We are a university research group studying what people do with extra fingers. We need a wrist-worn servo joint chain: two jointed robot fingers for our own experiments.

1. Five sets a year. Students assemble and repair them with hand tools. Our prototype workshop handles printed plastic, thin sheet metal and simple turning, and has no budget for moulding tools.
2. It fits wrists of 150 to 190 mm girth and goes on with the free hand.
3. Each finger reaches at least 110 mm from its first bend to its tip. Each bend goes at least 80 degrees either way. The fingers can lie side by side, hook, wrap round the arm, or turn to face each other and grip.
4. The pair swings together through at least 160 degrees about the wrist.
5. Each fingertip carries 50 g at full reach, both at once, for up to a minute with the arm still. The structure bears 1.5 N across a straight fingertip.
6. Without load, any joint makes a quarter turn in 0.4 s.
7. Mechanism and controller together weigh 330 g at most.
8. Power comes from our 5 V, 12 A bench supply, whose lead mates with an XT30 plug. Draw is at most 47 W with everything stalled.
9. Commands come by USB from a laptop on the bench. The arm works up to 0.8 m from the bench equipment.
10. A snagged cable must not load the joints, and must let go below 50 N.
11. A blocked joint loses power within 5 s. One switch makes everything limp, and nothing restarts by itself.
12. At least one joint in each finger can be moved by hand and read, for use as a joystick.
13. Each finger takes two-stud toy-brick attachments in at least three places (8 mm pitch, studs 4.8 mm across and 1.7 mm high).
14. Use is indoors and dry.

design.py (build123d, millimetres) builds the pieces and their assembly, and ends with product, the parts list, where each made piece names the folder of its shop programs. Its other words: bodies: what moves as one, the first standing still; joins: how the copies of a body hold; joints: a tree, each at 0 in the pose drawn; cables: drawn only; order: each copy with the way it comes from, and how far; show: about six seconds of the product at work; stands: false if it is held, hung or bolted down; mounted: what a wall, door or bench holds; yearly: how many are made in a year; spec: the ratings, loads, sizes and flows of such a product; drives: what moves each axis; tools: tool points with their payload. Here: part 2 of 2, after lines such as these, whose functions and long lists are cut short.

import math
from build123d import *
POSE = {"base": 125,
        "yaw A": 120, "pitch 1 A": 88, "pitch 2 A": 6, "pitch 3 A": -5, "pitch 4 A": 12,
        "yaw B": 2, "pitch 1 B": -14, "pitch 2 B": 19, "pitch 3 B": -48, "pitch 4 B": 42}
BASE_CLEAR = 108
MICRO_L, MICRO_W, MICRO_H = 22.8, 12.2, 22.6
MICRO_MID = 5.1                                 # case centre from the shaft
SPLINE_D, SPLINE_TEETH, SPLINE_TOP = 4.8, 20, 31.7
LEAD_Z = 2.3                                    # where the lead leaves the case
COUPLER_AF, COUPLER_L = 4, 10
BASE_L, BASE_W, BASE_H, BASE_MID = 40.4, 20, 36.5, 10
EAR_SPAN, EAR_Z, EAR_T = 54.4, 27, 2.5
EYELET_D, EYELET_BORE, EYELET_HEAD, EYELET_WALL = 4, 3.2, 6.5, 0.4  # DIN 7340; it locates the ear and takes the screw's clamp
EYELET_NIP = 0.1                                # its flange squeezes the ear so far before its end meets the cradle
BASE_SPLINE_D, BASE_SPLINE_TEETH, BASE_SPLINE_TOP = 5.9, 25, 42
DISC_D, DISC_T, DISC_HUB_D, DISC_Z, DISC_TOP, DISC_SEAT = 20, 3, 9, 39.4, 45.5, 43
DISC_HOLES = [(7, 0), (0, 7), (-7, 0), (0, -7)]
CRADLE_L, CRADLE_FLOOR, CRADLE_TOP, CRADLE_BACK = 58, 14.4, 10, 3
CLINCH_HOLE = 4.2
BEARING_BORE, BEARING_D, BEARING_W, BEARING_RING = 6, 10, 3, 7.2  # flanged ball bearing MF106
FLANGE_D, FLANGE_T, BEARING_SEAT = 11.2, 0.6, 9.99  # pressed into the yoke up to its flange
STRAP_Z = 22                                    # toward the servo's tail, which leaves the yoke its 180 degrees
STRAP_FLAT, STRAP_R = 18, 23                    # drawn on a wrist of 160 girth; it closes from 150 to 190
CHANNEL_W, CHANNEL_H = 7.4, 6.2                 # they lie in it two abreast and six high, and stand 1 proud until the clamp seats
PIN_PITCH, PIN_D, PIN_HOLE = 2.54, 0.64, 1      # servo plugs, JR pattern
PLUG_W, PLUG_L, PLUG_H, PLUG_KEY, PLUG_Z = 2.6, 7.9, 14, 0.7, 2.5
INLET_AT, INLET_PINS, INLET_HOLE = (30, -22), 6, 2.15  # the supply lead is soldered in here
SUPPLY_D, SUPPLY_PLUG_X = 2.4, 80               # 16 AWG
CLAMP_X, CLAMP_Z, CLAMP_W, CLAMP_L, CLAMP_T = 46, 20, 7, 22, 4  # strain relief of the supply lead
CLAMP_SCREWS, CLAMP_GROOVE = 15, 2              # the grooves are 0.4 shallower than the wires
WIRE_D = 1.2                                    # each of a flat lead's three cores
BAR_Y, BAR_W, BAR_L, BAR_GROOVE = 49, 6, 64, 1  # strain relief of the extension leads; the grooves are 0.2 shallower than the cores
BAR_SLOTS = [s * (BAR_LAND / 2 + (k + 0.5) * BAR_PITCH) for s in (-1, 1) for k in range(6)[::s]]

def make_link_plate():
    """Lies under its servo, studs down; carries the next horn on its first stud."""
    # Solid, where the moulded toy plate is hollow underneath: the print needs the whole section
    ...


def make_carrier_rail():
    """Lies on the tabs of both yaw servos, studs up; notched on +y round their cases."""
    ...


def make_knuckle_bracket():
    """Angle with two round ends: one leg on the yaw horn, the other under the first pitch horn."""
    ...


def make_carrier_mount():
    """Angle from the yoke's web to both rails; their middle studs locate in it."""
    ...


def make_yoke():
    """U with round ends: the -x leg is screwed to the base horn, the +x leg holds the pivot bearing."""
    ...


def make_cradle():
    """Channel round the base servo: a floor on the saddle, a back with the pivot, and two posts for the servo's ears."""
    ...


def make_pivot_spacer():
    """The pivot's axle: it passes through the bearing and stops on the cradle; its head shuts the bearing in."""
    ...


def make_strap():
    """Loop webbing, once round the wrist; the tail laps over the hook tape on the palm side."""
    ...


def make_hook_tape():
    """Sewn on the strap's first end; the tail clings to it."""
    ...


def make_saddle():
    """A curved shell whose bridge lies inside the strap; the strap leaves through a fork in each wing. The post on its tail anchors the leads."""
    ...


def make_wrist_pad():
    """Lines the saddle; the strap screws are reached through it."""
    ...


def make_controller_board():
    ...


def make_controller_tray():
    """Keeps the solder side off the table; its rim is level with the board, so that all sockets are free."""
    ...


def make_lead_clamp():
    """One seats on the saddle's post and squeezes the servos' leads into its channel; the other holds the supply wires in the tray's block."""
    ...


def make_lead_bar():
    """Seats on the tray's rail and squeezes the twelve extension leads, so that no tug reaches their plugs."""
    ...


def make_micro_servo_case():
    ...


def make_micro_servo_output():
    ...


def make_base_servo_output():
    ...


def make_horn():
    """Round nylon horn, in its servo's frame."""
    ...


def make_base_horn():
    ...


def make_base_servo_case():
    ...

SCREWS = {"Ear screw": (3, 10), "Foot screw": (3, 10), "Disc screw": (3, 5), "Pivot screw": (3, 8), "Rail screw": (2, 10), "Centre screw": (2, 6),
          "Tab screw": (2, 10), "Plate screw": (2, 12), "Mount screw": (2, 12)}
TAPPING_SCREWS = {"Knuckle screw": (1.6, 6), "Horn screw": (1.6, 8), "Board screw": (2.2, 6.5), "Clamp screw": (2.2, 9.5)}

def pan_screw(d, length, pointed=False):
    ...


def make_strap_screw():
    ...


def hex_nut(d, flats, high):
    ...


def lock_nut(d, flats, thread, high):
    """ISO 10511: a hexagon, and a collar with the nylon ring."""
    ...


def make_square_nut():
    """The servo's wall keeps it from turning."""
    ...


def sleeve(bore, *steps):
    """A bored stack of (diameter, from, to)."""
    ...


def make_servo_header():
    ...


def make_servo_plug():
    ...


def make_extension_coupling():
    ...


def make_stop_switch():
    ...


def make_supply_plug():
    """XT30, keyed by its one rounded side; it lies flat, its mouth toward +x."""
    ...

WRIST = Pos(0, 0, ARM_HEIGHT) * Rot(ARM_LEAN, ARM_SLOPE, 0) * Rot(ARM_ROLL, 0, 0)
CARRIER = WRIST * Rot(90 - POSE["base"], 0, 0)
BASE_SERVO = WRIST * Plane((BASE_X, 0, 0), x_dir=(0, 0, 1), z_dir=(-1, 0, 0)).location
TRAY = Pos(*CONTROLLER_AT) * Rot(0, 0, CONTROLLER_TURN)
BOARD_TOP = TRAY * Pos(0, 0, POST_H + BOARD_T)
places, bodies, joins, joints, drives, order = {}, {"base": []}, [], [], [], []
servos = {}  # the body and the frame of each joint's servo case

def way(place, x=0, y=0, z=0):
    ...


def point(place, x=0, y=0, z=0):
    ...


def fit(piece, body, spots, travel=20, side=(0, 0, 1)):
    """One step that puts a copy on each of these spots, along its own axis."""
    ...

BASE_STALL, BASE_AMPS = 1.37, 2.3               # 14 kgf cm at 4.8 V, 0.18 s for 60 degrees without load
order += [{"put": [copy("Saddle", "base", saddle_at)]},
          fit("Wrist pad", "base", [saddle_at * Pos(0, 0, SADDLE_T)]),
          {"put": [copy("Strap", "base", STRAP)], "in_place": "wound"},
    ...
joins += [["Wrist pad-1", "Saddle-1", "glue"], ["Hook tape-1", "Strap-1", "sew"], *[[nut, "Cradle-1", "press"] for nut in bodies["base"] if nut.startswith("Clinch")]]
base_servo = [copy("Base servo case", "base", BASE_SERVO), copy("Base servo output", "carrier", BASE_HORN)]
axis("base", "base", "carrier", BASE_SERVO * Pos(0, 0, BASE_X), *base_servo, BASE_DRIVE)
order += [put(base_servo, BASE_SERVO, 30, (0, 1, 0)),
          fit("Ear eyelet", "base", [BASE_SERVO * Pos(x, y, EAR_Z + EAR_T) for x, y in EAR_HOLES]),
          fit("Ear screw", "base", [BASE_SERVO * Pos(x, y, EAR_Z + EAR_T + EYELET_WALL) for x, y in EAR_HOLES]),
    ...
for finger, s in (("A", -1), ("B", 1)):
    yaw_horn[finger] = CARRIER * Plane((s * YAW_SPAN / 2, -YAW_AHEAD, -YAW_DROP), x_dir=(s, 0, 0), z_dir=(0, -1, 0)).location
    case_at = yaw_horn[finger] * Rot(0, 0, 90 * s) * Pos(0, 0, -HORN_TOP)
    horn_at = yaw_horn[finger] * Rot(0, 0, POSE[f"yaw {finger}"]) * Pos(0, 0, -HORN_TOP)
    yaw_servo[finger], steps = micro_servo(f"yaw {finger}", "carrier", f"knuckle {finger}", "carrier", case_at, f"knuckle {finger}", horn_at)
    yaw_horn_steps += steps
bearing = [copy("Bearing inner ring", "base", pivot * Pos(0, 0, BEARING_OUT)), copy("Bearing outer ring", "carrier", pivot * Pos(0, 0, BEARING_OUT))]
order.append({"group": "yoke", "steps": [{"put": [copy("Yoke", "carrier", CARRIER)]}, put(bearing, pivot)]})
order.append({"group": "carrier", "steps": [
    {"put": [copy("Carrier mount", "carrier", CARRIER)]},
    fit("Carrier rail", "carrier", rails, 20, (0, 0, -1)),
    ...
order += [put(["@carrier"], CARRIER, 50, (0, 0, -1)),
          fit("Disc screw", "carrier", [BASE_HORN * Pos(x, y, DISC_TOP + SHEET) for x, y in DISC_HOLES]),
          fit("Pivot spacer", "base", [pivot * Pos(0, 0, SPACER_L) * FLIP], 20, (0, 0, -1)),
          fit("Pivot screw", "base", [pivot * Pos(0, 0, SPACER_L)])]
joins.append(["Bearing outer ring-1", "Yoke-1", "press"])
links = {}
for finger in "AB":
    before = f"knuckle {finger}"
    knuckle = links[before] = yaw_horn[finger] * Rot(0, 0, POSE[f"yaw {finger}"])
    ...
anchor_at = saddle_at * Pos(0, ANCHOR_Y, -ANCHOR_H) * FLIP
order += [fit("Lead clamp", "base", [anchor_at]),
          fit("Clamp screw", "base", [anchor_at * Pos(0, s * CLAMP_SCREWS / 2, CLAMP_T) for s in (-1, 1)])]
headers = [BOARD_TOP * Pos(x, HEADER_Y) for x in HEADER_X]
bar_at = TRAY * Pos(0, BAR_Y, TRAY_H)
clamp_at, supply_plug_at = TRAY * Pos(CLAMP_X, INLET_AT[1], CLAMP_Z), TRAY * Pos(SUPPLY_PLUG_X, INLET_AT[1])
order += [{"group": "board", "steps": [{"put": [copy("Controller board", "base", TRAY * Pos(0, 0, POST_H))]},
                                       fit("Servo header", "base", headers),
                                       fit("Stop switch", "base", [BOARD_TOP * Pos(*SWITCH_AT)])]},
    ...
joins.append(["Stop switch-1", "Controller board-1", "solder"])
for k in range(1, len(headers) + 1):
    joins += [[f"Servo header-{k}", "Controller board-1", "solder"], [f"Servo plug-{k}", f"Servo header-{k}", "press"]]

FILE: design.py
# ================================================================ leads
# Servo rail: 5 V, 12 A, from a bench supply by the XT30 plug to the controller, through a 7.5 A blade fuse, the cut-out transistor and the 16 A stop switch.
#   All servos stalled take 10 x 0.7 + 2.3 = 9.3 A, for 3 s at most, which the fuse bears; a short on the board draws 160 % of it, and blows it.
# Finger branches, headers 1 to 10: each has a shunt of its own, read by one of four INA3221 monitors, which the Nano asks on A4 and A5.
#   The Nano eases a joint that passes 0.4 A, and ends its pulses when it has been over its rated 0.21 A for a minute, which lets it go limp and cool.
#   A branch over 0.45 A, as any stall is within 3 s, latches its monitor's warning, and that opens the cut-out without the Nano.
#   The cut-out closes only while the Nano holds A2 high, after it has set the monitors; a reset by its watchdog opens it.
# Base branch, header 11: a latching breaker, set by resistors, opens it at a mean of 0.9 A, and 45 ms after a stall; switching the rail off for a second resets it.
#   The Nano reads that current on A6, and moves the base on ramps that keep under it.
# Against a short in its lead, each branch also has a resettable fuse that opens at 1.5 A (the base's at 3 A), and holds its servo's pulsed current.
# Logic rail: 5 V, 50 mA, from the laptop's USB lead or through a diode from ahead of the cut-out, so the Nano and the monitors run on when stopped.
#   A capacitor behind the fuse takes up the supply lead's current when the stop switch opens, and keeps that surge off the logic.
# The stop switch cuts every drive. The Nano sees the rail fall on A7 and ends all pulses, so the servos stay limp when the switch is closed again;
#   only its reset button wakes them, one after the other.
# Each servo has motor, driver and potentiometer in its case, and its own flat lead of 26 AWG (2 A; the base's 22 AWG, 3 A): brown ground, red rail, orange pulses.
#   The headers take the leads in the order of LEADS, and are pulsed by the Nano's pins D2 to D12, each through 1 kilohm. There are no brakes and no fans.
# The white wires of the two feedback servos bring their potentiometer wipers to header 12, which the Nano reads on A1 and A0
#   while it sends those servos no pulses; the rail must be on, as it feeds their potentiometers.
# From the servos the leads hang in loose loops, which give each joint its slack, and end their free run in the clamp on the saddle; it holds about 20 N a lead.
# Beyond it every lead, and the pair of white wires, is plugged to a 1 m extension of 22 AWG, which frees the arm. Couplings and extensions hang on the saddle alone,
CORES = ("#6a3028 plastic", "#c2391f plastic", "#e08a3a plastic")
TAP_D = 0.9
LEAD_L = 400                                    # of the finger servos, as bought
ARM_AXIS = (-CRADLE_FLOOR - STRAP_R, STRAP_Z)   # in the wrist's frame
# The bundle's way in the wrist's frame, with its headings: it gathers under the forearm and rises behind it to the clamp, then arches over to the couplings
RISE = [((83, -39, -24), (2, 4, 0)), ((81, -18, -17), (-3, 4, 3)), ((57, -9, -2), (-4, 0, 3))]
WIDE = [((87, -43, -24), (4, 1, 0)), ((115, -24, -16), (0, 3, 1)), ((88, -10, -5), (-5, 0, 1)), RISE[-1]]
# Two of finger B's leads take their slack in a wider loop; those of the yaw servos and the base come from behind the arm, and join further up.
RISES = {"pitch 4 B": WIDE, "pitch 2 B": WIDE, "yaw A": RISE[1:], "yaw B": RISE[1:], "base": []}
FALL = [((58, -7, 39), (1, 0, 0))]
BUNDLE_PITCH, COUPLING_PITCH = (3.9, 1.4), (10, 5)  # two abreast and six high
COUPLINGS_AT = ((98, 2, 18), (4, 1, -3))
ARCH = 10                                       # the extensions arch over their plugs
# For each joint: the side on which its lead passes the tie screw, then its way in the carrier's frame, with the link that each point follows.
LEADS = {
    "pitch 4 B": (0, [("link 4 B", 40, -95, -8), ("link 4 B", 46, -94, -16), ("link 1 B", 57, -84, -26), ("link 1 B", 69, -66, -38), ("link 1 B", 79, -46, -44)]),
    "pitch 2 B": (-1, [("link 2 B", 42, -46, -58), ("link 2 B", 49, -39, -61), ("carrier", 61, -28, -53)]),
    "pitch 3 B": (1, [("link 3 B", 9, -88, -41), ("link 2 B", 6, -86, -51), ("link 2 B", 13, -76, -55), ("link 2 B", 20, -65, -61), ("link 2 B", 31, -56, -63),
                      ("link 2 B", 46, -50, -61), ("link 2 B", 63, -41, -53)]),
    "pitch 4 A": (0, [("link 4 A", -96, -25, -114), ("link 3 A", -91, -15, -102), ("link 3 A", -84, -12, -91), ("link 3 A", -75, -14, -81), ("link 2 A", -67, -21, -73),
                      ("link 2 A", -57, -30, -70), ("link 2 A", -42, -32, -69), ("link 2 A", -27, -32, -64), ("link 2 A", -13, -34, -62), ("knuckle A", 4, -39, -65),
                      ("knuckle A", 18, -42, -70), ("knuckle A", 32, -42, -72), ("carrier", 47, -40, -71), ("carrier", 65, -35, -59)]),
    "pitch 2 A": (1, [("link 2 A", -34, -26, -81), ("link 1 A", -25, -32, -76), ("knuckle A", -9, -35, -70), ("carrier", 6, -36, -68), ("carrier", 20, -37, -72),
                      ("carrier", 33, -37, -71), ("base", 47, -35, -69), ("base", 61, -31, -56)]),
    "pitch 1 A": (-1, [("link 1 A", -19, -27, -43), ("link 1 A", -15, -35, -49), ("knuckle A", -12, -41, -61), ("knuckle A", -6, -41, -72), ("knuckle A", 2, -38, -82),
                       ("carrier", 14, -34, -86), ("carrier", 31, -31, -85), ("base", 48, -30, -74), ("base", 65, -28, -62)]),
    "pitch 1 B": (1, [("link 1 B", 12, -10, -66), ("link 1 B", 19, -11, -73), ("knuckle B", 30, -12, -74), ("knuckle B", 47, -14, -69), ("knuckle B", 61, -20, -50)]),
    "pitch 3 A": (-1, [("link 3 A", -77, -31, -76), ("link 3 A", -69, -35, -71), ("link 2 A", -57, -36, -69), ("link 1 A", -43, -35, -67), ("link 1 A", -29, -30, -60),
                       ("link 1 A", -17, -27, -53), ("knuckle A", -10, -18, -45), ("carrier", -4, -6, -41), ("carrier", 10, 1, -39), ("carrier", 35, 1, -40), ("base", 61, -14, -45)]),
    "yaw B": (0, [("carrier", 28, 28, -69), ("carrier", 38, 24, -67), ("base", 50, 8, -58), ("base", 68, -9, -46)]),
    "yaw A": (0, [("carrier", -18, 31, -69), ("carrier", -4, 36, -65), ("carrier", 20, 39, -57), ("carrier", 42, 28, -52), ("base", 58, 6, -47), ("base", 73, -7, -40)]),
    # in the wrist's frame: it runs back under its servo, out of the yoke's sweep
    "base": (0, [("base", 17.2, -5.7, -17, (0, -1, 0)), ("base", 17.2, -11.4, -11.3, (0, 0, 1)), ("base", 17.2, -11.4, 37, (0, 0, 1)), ("base", 24.5, -10, 44, (1, 0, 0)),
                 ("base", 31.5, -9, 37, (0, 0, -1)), ("base", 30.5, -9, 16, (0, 0, -1)), ("base", 36.5, -7, 10, (1, 0, 0))]),
}
TAPS = {
    "pitch 1 A": [("link 1 A", -16, -27, -46), ("link 1 A", -14, -37, -52), ("knuckle A", -12, -45, -64), ("knuckle A", -7, -43, -75), ("knuckle A", 2, -38, -86),
                  ("carrier", 14, -30, -87), ("carrier", 40, -26, -76), ("base", 57, -25, -58)],
    "pitch 3 B": [("link 3 B", 12, -87, -41), ("link 2 B", 11, -84, -50), ("link 2 B", 13, -75, -57), ("link 2 B", 21, -66, -64), ("link 2 B", 46, -54, -62), ("link 2 B", 62, -44, -56)],
}


def on_arm(at, heading):
    """A section of the bundle, whose flat leads lie with their faces to the forearm."""
    outward = Vector(0, at[1] - ARM_AXIS[0], at[2] - ARM_AXIS[1])
    return WRIST * Plane(at, x_dir=outward.cross(Vector(heading)), z_dir=heading).location


def seat(section, slot, pitch):
    return section * Pos(pitch[0] * (slot % 2 - 0.5), pitch[1] * (slot // 2 - 2.5))


channel = anchor_at * Plane((0, 0, -CHANNEL_H / 2), x_dir=(0, 1, 0), z_dir=(1, 0, 0)).location
couplings = [seat(on_arm(*COUPLINGS_AT), slot, COUPLING_PITCH) for slot in range(len(headers))]
order.append(fit("Extension coupling", "base", couplings, 30))


def tether(joint, slot):
    """A lead's places in the bundle: up to the clamp, through it, and on to its coupling."""
    return [*[seat(on_arm(*row), slot, BUNDLE_PITCH) for row in RISES.get(joint, RISE)],
            *[seat(channel * Pos(0, 0, s * (CLAMP_W / 2 + 2)), slot, (CHANNEL_W / 2, CHANNEL_H / 6)) for s in (-1, 1)],
            *[seat(on_arm(*row), slot, BUNDLE_PITCH) for row in FALL],
            couplings[slot] * Pos(0, 0, -PLUG_H)]


def route(joint, side, path, bundled, beside=0):
    """A lead's stations from its servo, along its loop and through its places in the bundle: body, point, heading."""
    body, case = servos[joint]
    wall = BASE_MID - BASE_L / 2 - 1 if joint == "base" else MICRO_MID - MICRO_L / 2 + 0.3
    frame = WRIST if joint == "base" else CARRIER
    stations = [(body, point(case, wall, (0.4 + beside) * side, LEAD_Z), way(case, -1, 1.5 * side)),
                *[(b, point(frame, x, y, z), way(frame, *heading[0]) if heading else None) for b, x, y, z, *heading in path],
                *[("base", point(place), way(place, z=1)) for place in bundled]]
    spots = [Vector(p) for _, p, _ in stations]
    return [(b, spots[k], (Vector(heading) if heading else (spots[k + 1] - spots[k]).normalized() + (spots[k] - spots[k - 1]).normalized()).normalized())
            for k, (b, _, heading) in enumerate(stations)]


def wire(stations, shifts, d, finish):
    return {"d": d, "finish": finish,
            "through": [[b, [round(v, 2) for v in Vector(p) + shift], [round(v, 3) for v in heading]] for (b, p, heading), shift in zip(stations, shifts)]}


def flat_lead(stations, sides):
    return [wire(stations, [side * k for side in sides], WIRE_D, finish) for k, finish in zip((-1, 0, 1), CORES)]


servos["base"] = ("base", BASE_SERVO)
cables, pins = [], [Vector(way(coupling, x=PIN_PITCH)) for coupling in couplings]
for slot, (joint, (side, path)) in enumerate(LEADS.items()):
    bundled = tether(joint, slot)
    stations = route(joint, side, path, bundled)
    across, sides = Vector(way(servos[joint][1], z=-1 if joint.startswith(("pitch 2", "pitch 4")) else 1)), []
    for _, _, heading in stations[:-len(bundled)]:  # the flat lead keeps its lie along its loop, turns to that of the bundle, and fans out to the coupling's pins
        across = (across - heading * across.dot(heading)).normalized()
        sides.append(across * WIRE_D)
    turn = math.copysign(1, across.dot(Vector(way(bundled[0], x=1))))
    pins[slot] *= turn
    cables += flat_lead(stations, [*sides, *[Vector(way(place, x=turn * WIRE_D)) for place in bundled[:-1]], pins[slot]])
for k, (joint, path) in enumerate(TAPS.items()):
    *bundled, socket = tether(joint, len(LEADS))
    stations = route(joint, LEADS[joint][0], path, [*[place * Pos((1 - k) * WIRE_D, 0) for place in bundled], socket * Pos((1 - k) * PIN_PITCH, 0)], 1.9)
    cables.append(wire(stations, [Vector()] * len(stations), TAP_D, "white plastic"))
for coupling, side, x, header in zip(couplings, pins, BAR_SLOTS, headers):  # each extension runs under the lead bar and over the Nano to its plug
    grip, top, flat = bar_at * Pos(x, 0, -BAR_GROOVE / 2), header * Pos(0, 0, PLUG_Z + PLUG_H), Vector(way(TRAY, x=WIRE_D))
    stations = [(point(coupling, z=PLUG_H), way(coupling, z=1)), *[(point(grip, y=y), way(grip, y=-1)) for y in (BAR_W, -BAR_W / 2 - 1)],
                (point(grip, y=-11, z=8), way(grip, z=1)), (point(top, y=16, z=ARCH), way(top, y=-1)), (point(top), way(top, z=-1))]
    cables += flat_lead([("base", *station) for station in stations], [side, *[flat] * 4, Vector(way(TRAY, y=PIN_PITCH))])
for s, finish in ((-1, "red plastic"), (1, "black plastic")):  # the supply's 16 AWG lead
    pad, grip = BOARD_TOP * Pos(*INLET_AT) * Pos(0, s * INLET_PINS / 2), clamp_at * Pos(0, s * INLET_PINS / 2, -CLAMP_GROOVE / 2)
    cables.append({"d": SUPPLY_D, "finish": finish, "through": [["base", point(pad), way(pad, z=1)],
                                                                *[["base", point(grip, x), way(grip, x=1)] for x in (-CLAMP_W / 2, CLAMP_W / 2 + 2)],
                                                                ["base", point(supply_plug_at, 0, s * 2.5, 2.6), way(supply_plug_at, x=1)]]})


def all_of(piece, shape):
    return [place * shape for place in places[piece]]


if __name__ == "__main__":
    assembly = Compound(children=[
        *all_of("Saddle", make_saddle()),  # Saddle
        *all_of("Wrist pad", make_wrist_pad()),  # Wrist pad
        *all_of("Strap", make_strap()),  # Strap
        *all_of("Hook tape", make_hook_tape()),  # Hook tape
        *all_of("Cradle", make_cradle()),  # Cradle
        *all_of("Yoke", make_yoke()),  # Yoke
        *all_of("Pivot spacer", make_pivot_spacer()),  # Pivot spacer
        *all_of("Carrier mount", make_carrier_mount()),  # Carrier mount
        *all_of("Carrier rail", make_carrier_rail()),  # Carrier rail
        *all_of("Knuckle bracket", make_knuckle_bracket()),  # Knuckle bracket
        *all_of("Link plate", make_link_plate()),  # Link plate
        *all_of("Controller tray", make_controller_tray()),  # Controller tray
        *all_of("Lead clamp", make_lead_clamp()),  # Lead clamp
        *all_of("Lead bar", make_lead_bar()),  # Lead bar
        *all_of("Controller board", make_controller_board()),  # Controller board
        *all_of("Base servo case", make_base_servo_case()),  # Base servo case
        *all_of("Base servo output", make_base_servo_output()),  # Base servo output
        *all_of("Base horn", make_base_horn()),  # Base horn
        *all_of("Micro servo case", make_micro_servo_case()),  # Micro servo case
        *all_of("Micro servo output", make_micro_servo_output()),  # Micro servo output
        *all_of("Feedback servo case", make_micro_servo_case()),  # Feedback servo case
        *all_of("Feedback servo output", make_micro_servo_output()),  # Feedback servo output
        *all_of("Horn", make_horn()),  # Horn
        *all_of("Bearing inner ring", sleeve(BEARING_BORE, (BEARING_RING, -BEARING_W, 0))),  # Bearing inner ring
        *all_of("Bearing outer ring", sleeve(BEARING_RING + 0.3, (BEARING_D, -BEARING_W, 0), (FLANGE_D, -FLANGE_T, 0))),  # Bearing outer ring
        *all_of("Ear eyelet", sleeve(EYELET_BORE, (EYELET_D, EYELET_NIP - EAR_T, 0), (EYELET_HEAD, 0, EYELET_WALL))),  # Ear eyelet
        *all_of("Clinch nut", sleeve(3, (6.3, 0, 1.5), (CLINCH_HOLE, -0.9, 0))),  # Clinch nut
        *all_of("Coupling nut", hex_nut(2, COUPLER_AF, COUPLER_L)),  # Coupling nut
        *all_of("Lock nut M2", lock_nut(2, 4, 1.6, 2.2)),  # Lock nut M2
        *all_of("Square nut", make_square_nut()),  # Square nut
        *all_of("Lock nut M3", lock_nut(3, 5.5, 2.4, 4)),  # Lock nut M3
        *all_of("Strap screw", make_strap_screw()),  # Strap screw
        *all_of("Ear screw", pan_screw(*SCREWS["Ear screw"])),  # Ear screw
        *all_of("Foot screw", pan_screw(*SCREWS["Foot screw"])),  # Foot screw
        *all_of("Disc screw", pan_screw(*SCREWS["Disc screw"])),  # Disc screw
        *all_of("Pivot screw", pan_screw(*SCREWS["Pivot screw"])),  # Pivot screw
        *all_of("Mount screw", pan_screw(*SCREWS["Mount screw"])),  # Mount screw
        *all_of("Rail screw", pan_screw(*SCREWS["Rail screw"])),  # Rail screw
        *all_of("Centre screw", pan_screw(*SCREWS["Centre screw"])),  # Centre screw
        *all_of("Tab screw", pan_screw(*SCREWS["Tab screw"])),  # Tab screw
        *all_of("Plate screw", pan_screw(*SCREWS["Plate screw"])),  # Plate screw
        *all_of("Knuckle screw", pan_screw(*TAPPING_SCREWS["Knuckle screw"], pointed=True)),  # Knuckle screw
        *all_of("Horn screw", pan_screw(*TAPPING_SCREWS["Horn screw"], pointed=True)),  # Horn screw
        *all_of("Board screw", pan_screw(*TAPPING_SCREWS["Board screw"])),  # Board screw
        *all_of("Clamp screw", pan_screw(*TAPPING_SCREWS["Clamp screw"])),  # Clamp screw
        *all_of("Servo header", make_servo_header()),  # Servo header
        *all_of("Servo plug", make_servo_plug()),  # Servo plug
        *all_of("Extension coupling", make_extension_coupling()),  # Extension coupling
        *all_of("Stop switch", make_stop_switch()),  # Stop switch
        *all_of("Supply plug", make_supply_plug()),  # Supply plug
    ])


def tapped(d, pitch, x, y, top, bottom):
    return {"male": False, "d": d, "pitch": pitch, "from": [x, y, top], "to": [x, y, bottom]}


def move(seconds, **to):
    return {"move": {(name := key.replace("_", " ")): angle - POSE[name] for key, angle in to.items()}, "seconds": seconds}


def curl(finger, *angles):
    """The four pitch angles of a finger; the shafts alternate, and so do the signs."""
    return {f"pitch_{n}_{finger}": a if n % 2 else -a for n, a in enumerate(angles, 1)}


MICRO_RATINGS = f"plastic gears, 9 g, 4.8 to 6 V, 0.7 A stalled, 0.18 N m, 180 degrees, with {LEAD_L} mm lead"
MICRO_SERVOS = {"Micro servo": f"analogue micro servo of MG90S size, {MICRO_RATINGS}",
                "Feedback servo": f"analogue micro servo of MG90S size with feedback, {MICRO_RATINGS} and wiper wire"}
PIVOT_BEARING = "flanged ball bearing MF106ZZ, 6 x 10 x 3"
BASE_SERVO_NAME = f"analogue standard servo 40 x 20 x 38, metal gears, two ball bearings, 4.8 to 6 V, {BASE_AMPS} A stalled, {BASE_STALL} N m, 180 degrees, with lead"
ALUMINIUM = "aluminium 5052-H32"
BLACK, ANODISED = "#141414 plastic", "#242427 anodised"
PAYLOAD = 0.05   # kg that lie or hang on each straight fingertip, with the arm held still; a pinch between the bare cases holds less
TIP_FORCE = 1.5  # newtons that a stalled first pitch servo puts on a straight tip; pushing upward, the finger's weight takes 0.2 of them
SNAG = 36        # newtons on the tether, at which all twelve couplings pull apart at once
LIFT = 23
TIPS = [(bodies[link][0], links[link] * Pos(MICRO_MID + MICRO_L / 2, 0, MICRO_H / 2)) for link in ("link 4 A", "link 4 B")]

product = {
    "name": "Wrist-worn servo joint chain",
    "yearly": 5,
    "pieces": {
        "Link plate": {"folder": "link_plate", "material": "ABS", "finish": "#b4b7b2 plastic"},
        "Carrier rail": {"folder": "carrier_rail", "material": "ABS", "finish": "#7c7f7e plastic"},
        "Knuckle bracket": {"folder": "knuckle_bracket", "material": ALUMINIUM, "finish": ANODISED},
        "Carrier mount": {"folder": "carrier_mount", "material": ALUMINIUM, "finish": "aluminium"},
        "Yoke": {"folder": "yoke", "material": ALUMINIUM, "finish": ANODISED},
        "Cradle": {"folder": "cradle", "material": ALUMINIUM, "finish": ANODISED},
        "Pivot spacer": {"folder": "pivot_spacer", "material": "brass C360", "finish": "brass"},
        "Saddle": {"folder": "saddle", "material": "ABS", "finish": "#b4b7b2 plastic"},
        "Wrist pad": {"folder": "wrist_pad", "material": "foam", "finish": "black foam"},  # EVA
        "Strap": {"folder": "strap", "material": "fabric", "finish": "#26262a fabric"},  # nylon, as is the hook tape
        "Hook tape": {"folder": "hook_tape", "material": "fabric", "finish": "#26262a fabric"},
        "Controller tray": {"folder": "controller_tray", "material": "ABS", "finish": "#b4b7b2 plastic"},
        "Lead clamp": {"folder": "lead_clamp", "material": "ABS", "finish": "#b4b7b2 plastic"},
        "Lead bar": {"folder": "lead_bar", "material": "ABS", "finish": "#b4b7b2 plastic"},
        "Controller board": {"folder": "controller_board", "material": "FR4", "finish": "green plastic"},
        **{f"{kind} case": {"bought": name, "finish": BLACK, "material": "ABS", "grams": 8.8} for kind, name in MICRO_SERVOS.items()},
        **{f"{kind} output": {"bought": name, "finish": "white plastic", "material": "PA6", "grams": 0.2,
                              "threads": [tapped(2, 0.4, 0, 0, SPLINE_TOP, SPLINE_TOP - 6)]} for kind, name in MICRO_SERVOS.items()},
        "Horn": {"bought": "round nylon horn 20 mm, spline of 20 teeth", "finish": "white plastic", "material": "PA6", "grams": 0.7},
        "Base servo case": {"bought": BASE_SERVO_NAME, "finish": BLACK, "material": "ABS", "grams": 54},
        "Base servo output": {"bought": BASE_SERVO_NAME, "finish": "brass", "material": "brass C360", "grams": 4,
                              "threads": [tapped(3, 0.5, 0, 0, BASE_SPLINE_TOP, BASE_SPLINE_TOP - 6)]},
        "Base horn": {"bought": "round aluminium horn 20 mm, spline of 25 teeth", "finish": "aluminium", "material": "aluminium 6061-T6", "grams": 2.2,
                      "threads": [tapped(3, 0.5, x, y, DISC_TOP, DISC_TOP - DISC_T) for x, y in DISC_HOLES]},
        "Bearing inner ring": {"bought": PIVOT_BEARING, "finish": "steel", "material": "bearing steel 100Cr6", "grams": 0.25},
        "Bearing outer ring": {"bought": PIVOT_BEARING, "finish": "steel", "material": "bearing steel 100Cr6", "grams": 0.55},
        "Ear eyelet": {"bought": "brass eyelet DIN 7340, 4 x 0.4, 2.4 under its flange", "finish": "brass", "material": "brass C260"},
        "Clinch nut": {"bought": "CLINCH M3"},
        "Coupling nut": {"bought": "hexagon spacer M2 x 10, tapped through, 4 across flats", "finish": "aluminium", "material": "aluminium 6061-T6", "grams": 0.3,
                         "threads": [tapped(2, 0.4, 0, 0, COUPLER_L, 0)]},
        "Lock nut M2": {"bought": "ISO10511 M2"},
        "Square nut": {"bought": "square nut DIN 562 M2", "finish": "zinc steel", "material": "mild steel S235", "threads": [tapped(2, 0.4, 0, 0, 1.2, 0)]},
        "Lock nut M3": {"bought": "ISO10511 M3"},
        "Strap screw": {"bought": "ISO7380 M3x6"},
        **{name: {"bought": f"ISO7045 M{d}x{length}"} for name, (d, length) in SCREWS.items()},
        **{name: {"bought": f"TAPPING {d}x{length}"} for name, (d, length) in TAPPING_SCREWS.items()},
        "Servo header": {"bought": "keyed pin header, 3 pins at 2.54 mm, 3 A", "finish": BLACK, "material": "PBT-GF30", "grams": 0.3},
        "Servo plug": {"bought": "crimp plug JR, 3 pins at 2.54 mm, 3 A", "finish": BLACK, "material": "PA6", "grams": 0.4},
        "Extension coupling": {"bought": "plug and socket JR of an extension lead, without latch, 3 A", "finish": BLACK, "material": "PA6", "grams": 0.9},
        "Stop switch": {"bought": "rocker switch for boards, single pole, 16 A", "finish": "red plastic", "material": "PA6", "grams": 4},
        "Supply plug": {"bought": "DC power inlet plug XT30, 5 V supply, 15 A", "finish": "yellow plastic", "material": "PA6", "grams": 1},
    },
    "bodies": bodies,
    "joins": joins,
    "joints": joints,  # each range is the servo's own; in many poses a finger meets the other one or the wearer sooner
    "drives": drives,
    "tools": [{"on": case, "at": point(tip), "payload_kg": PAYLOAD} for case, tip in TIPS],
    "cables": cables,
    "order": order,

    "show": [
        move(0.8, **curl("A", 35, 0, 0, 0), **curl("B", 0, 0, 0, 0)),
        move(0.4, base=BASE_CLEAR),
        move(0.9, base=BASE_CLEAR - LIFT, yaw_A=90, yaw_B=-90, **curl("A", 18, 0, 0, 0), **curl("B", -18, 0, 0, 0)),
        move(0.6, **curl("A", 15, -15, -20, -22), **curl("B", -15, 15, 20, 22)),
        move(0.8, base=BASE_CLEAR),
        move(0.7, base=BASE_CLEAR - LIFT),
        move(0.4, **curl("A", 35, 0, 0, 0), **curl("B", -18, 0, 0, 0)),
        move(0.8, base=BASE_CLEAR, yaw_A=POSE["yaw A"], yaw_B=POSE["yaw B"], **curl("B", 0, 0, 0, 0)),
        move(0.4, base=POSE["base"]),
        {"move": {name: 0 for name in POSE}, "seconds": 0.8},
    ],
    "stands": False,
    "mounted": ["Wrist pad-1"],  # worn: the strap draws the pad against the wrist
    "spec": {"grams": 330,
             "volts": 5, "watts": 47,
             "loads": [*[{"on": case, "newtons": TIP_FORCE, "way": way(tip, y=1), "at": point(tip)} for case, tip in TIPS],
                       {"on": "Saddle-1", "newtons": SNAG, "way": way(WRIST, x=1), "at": point(channel)}]},
}
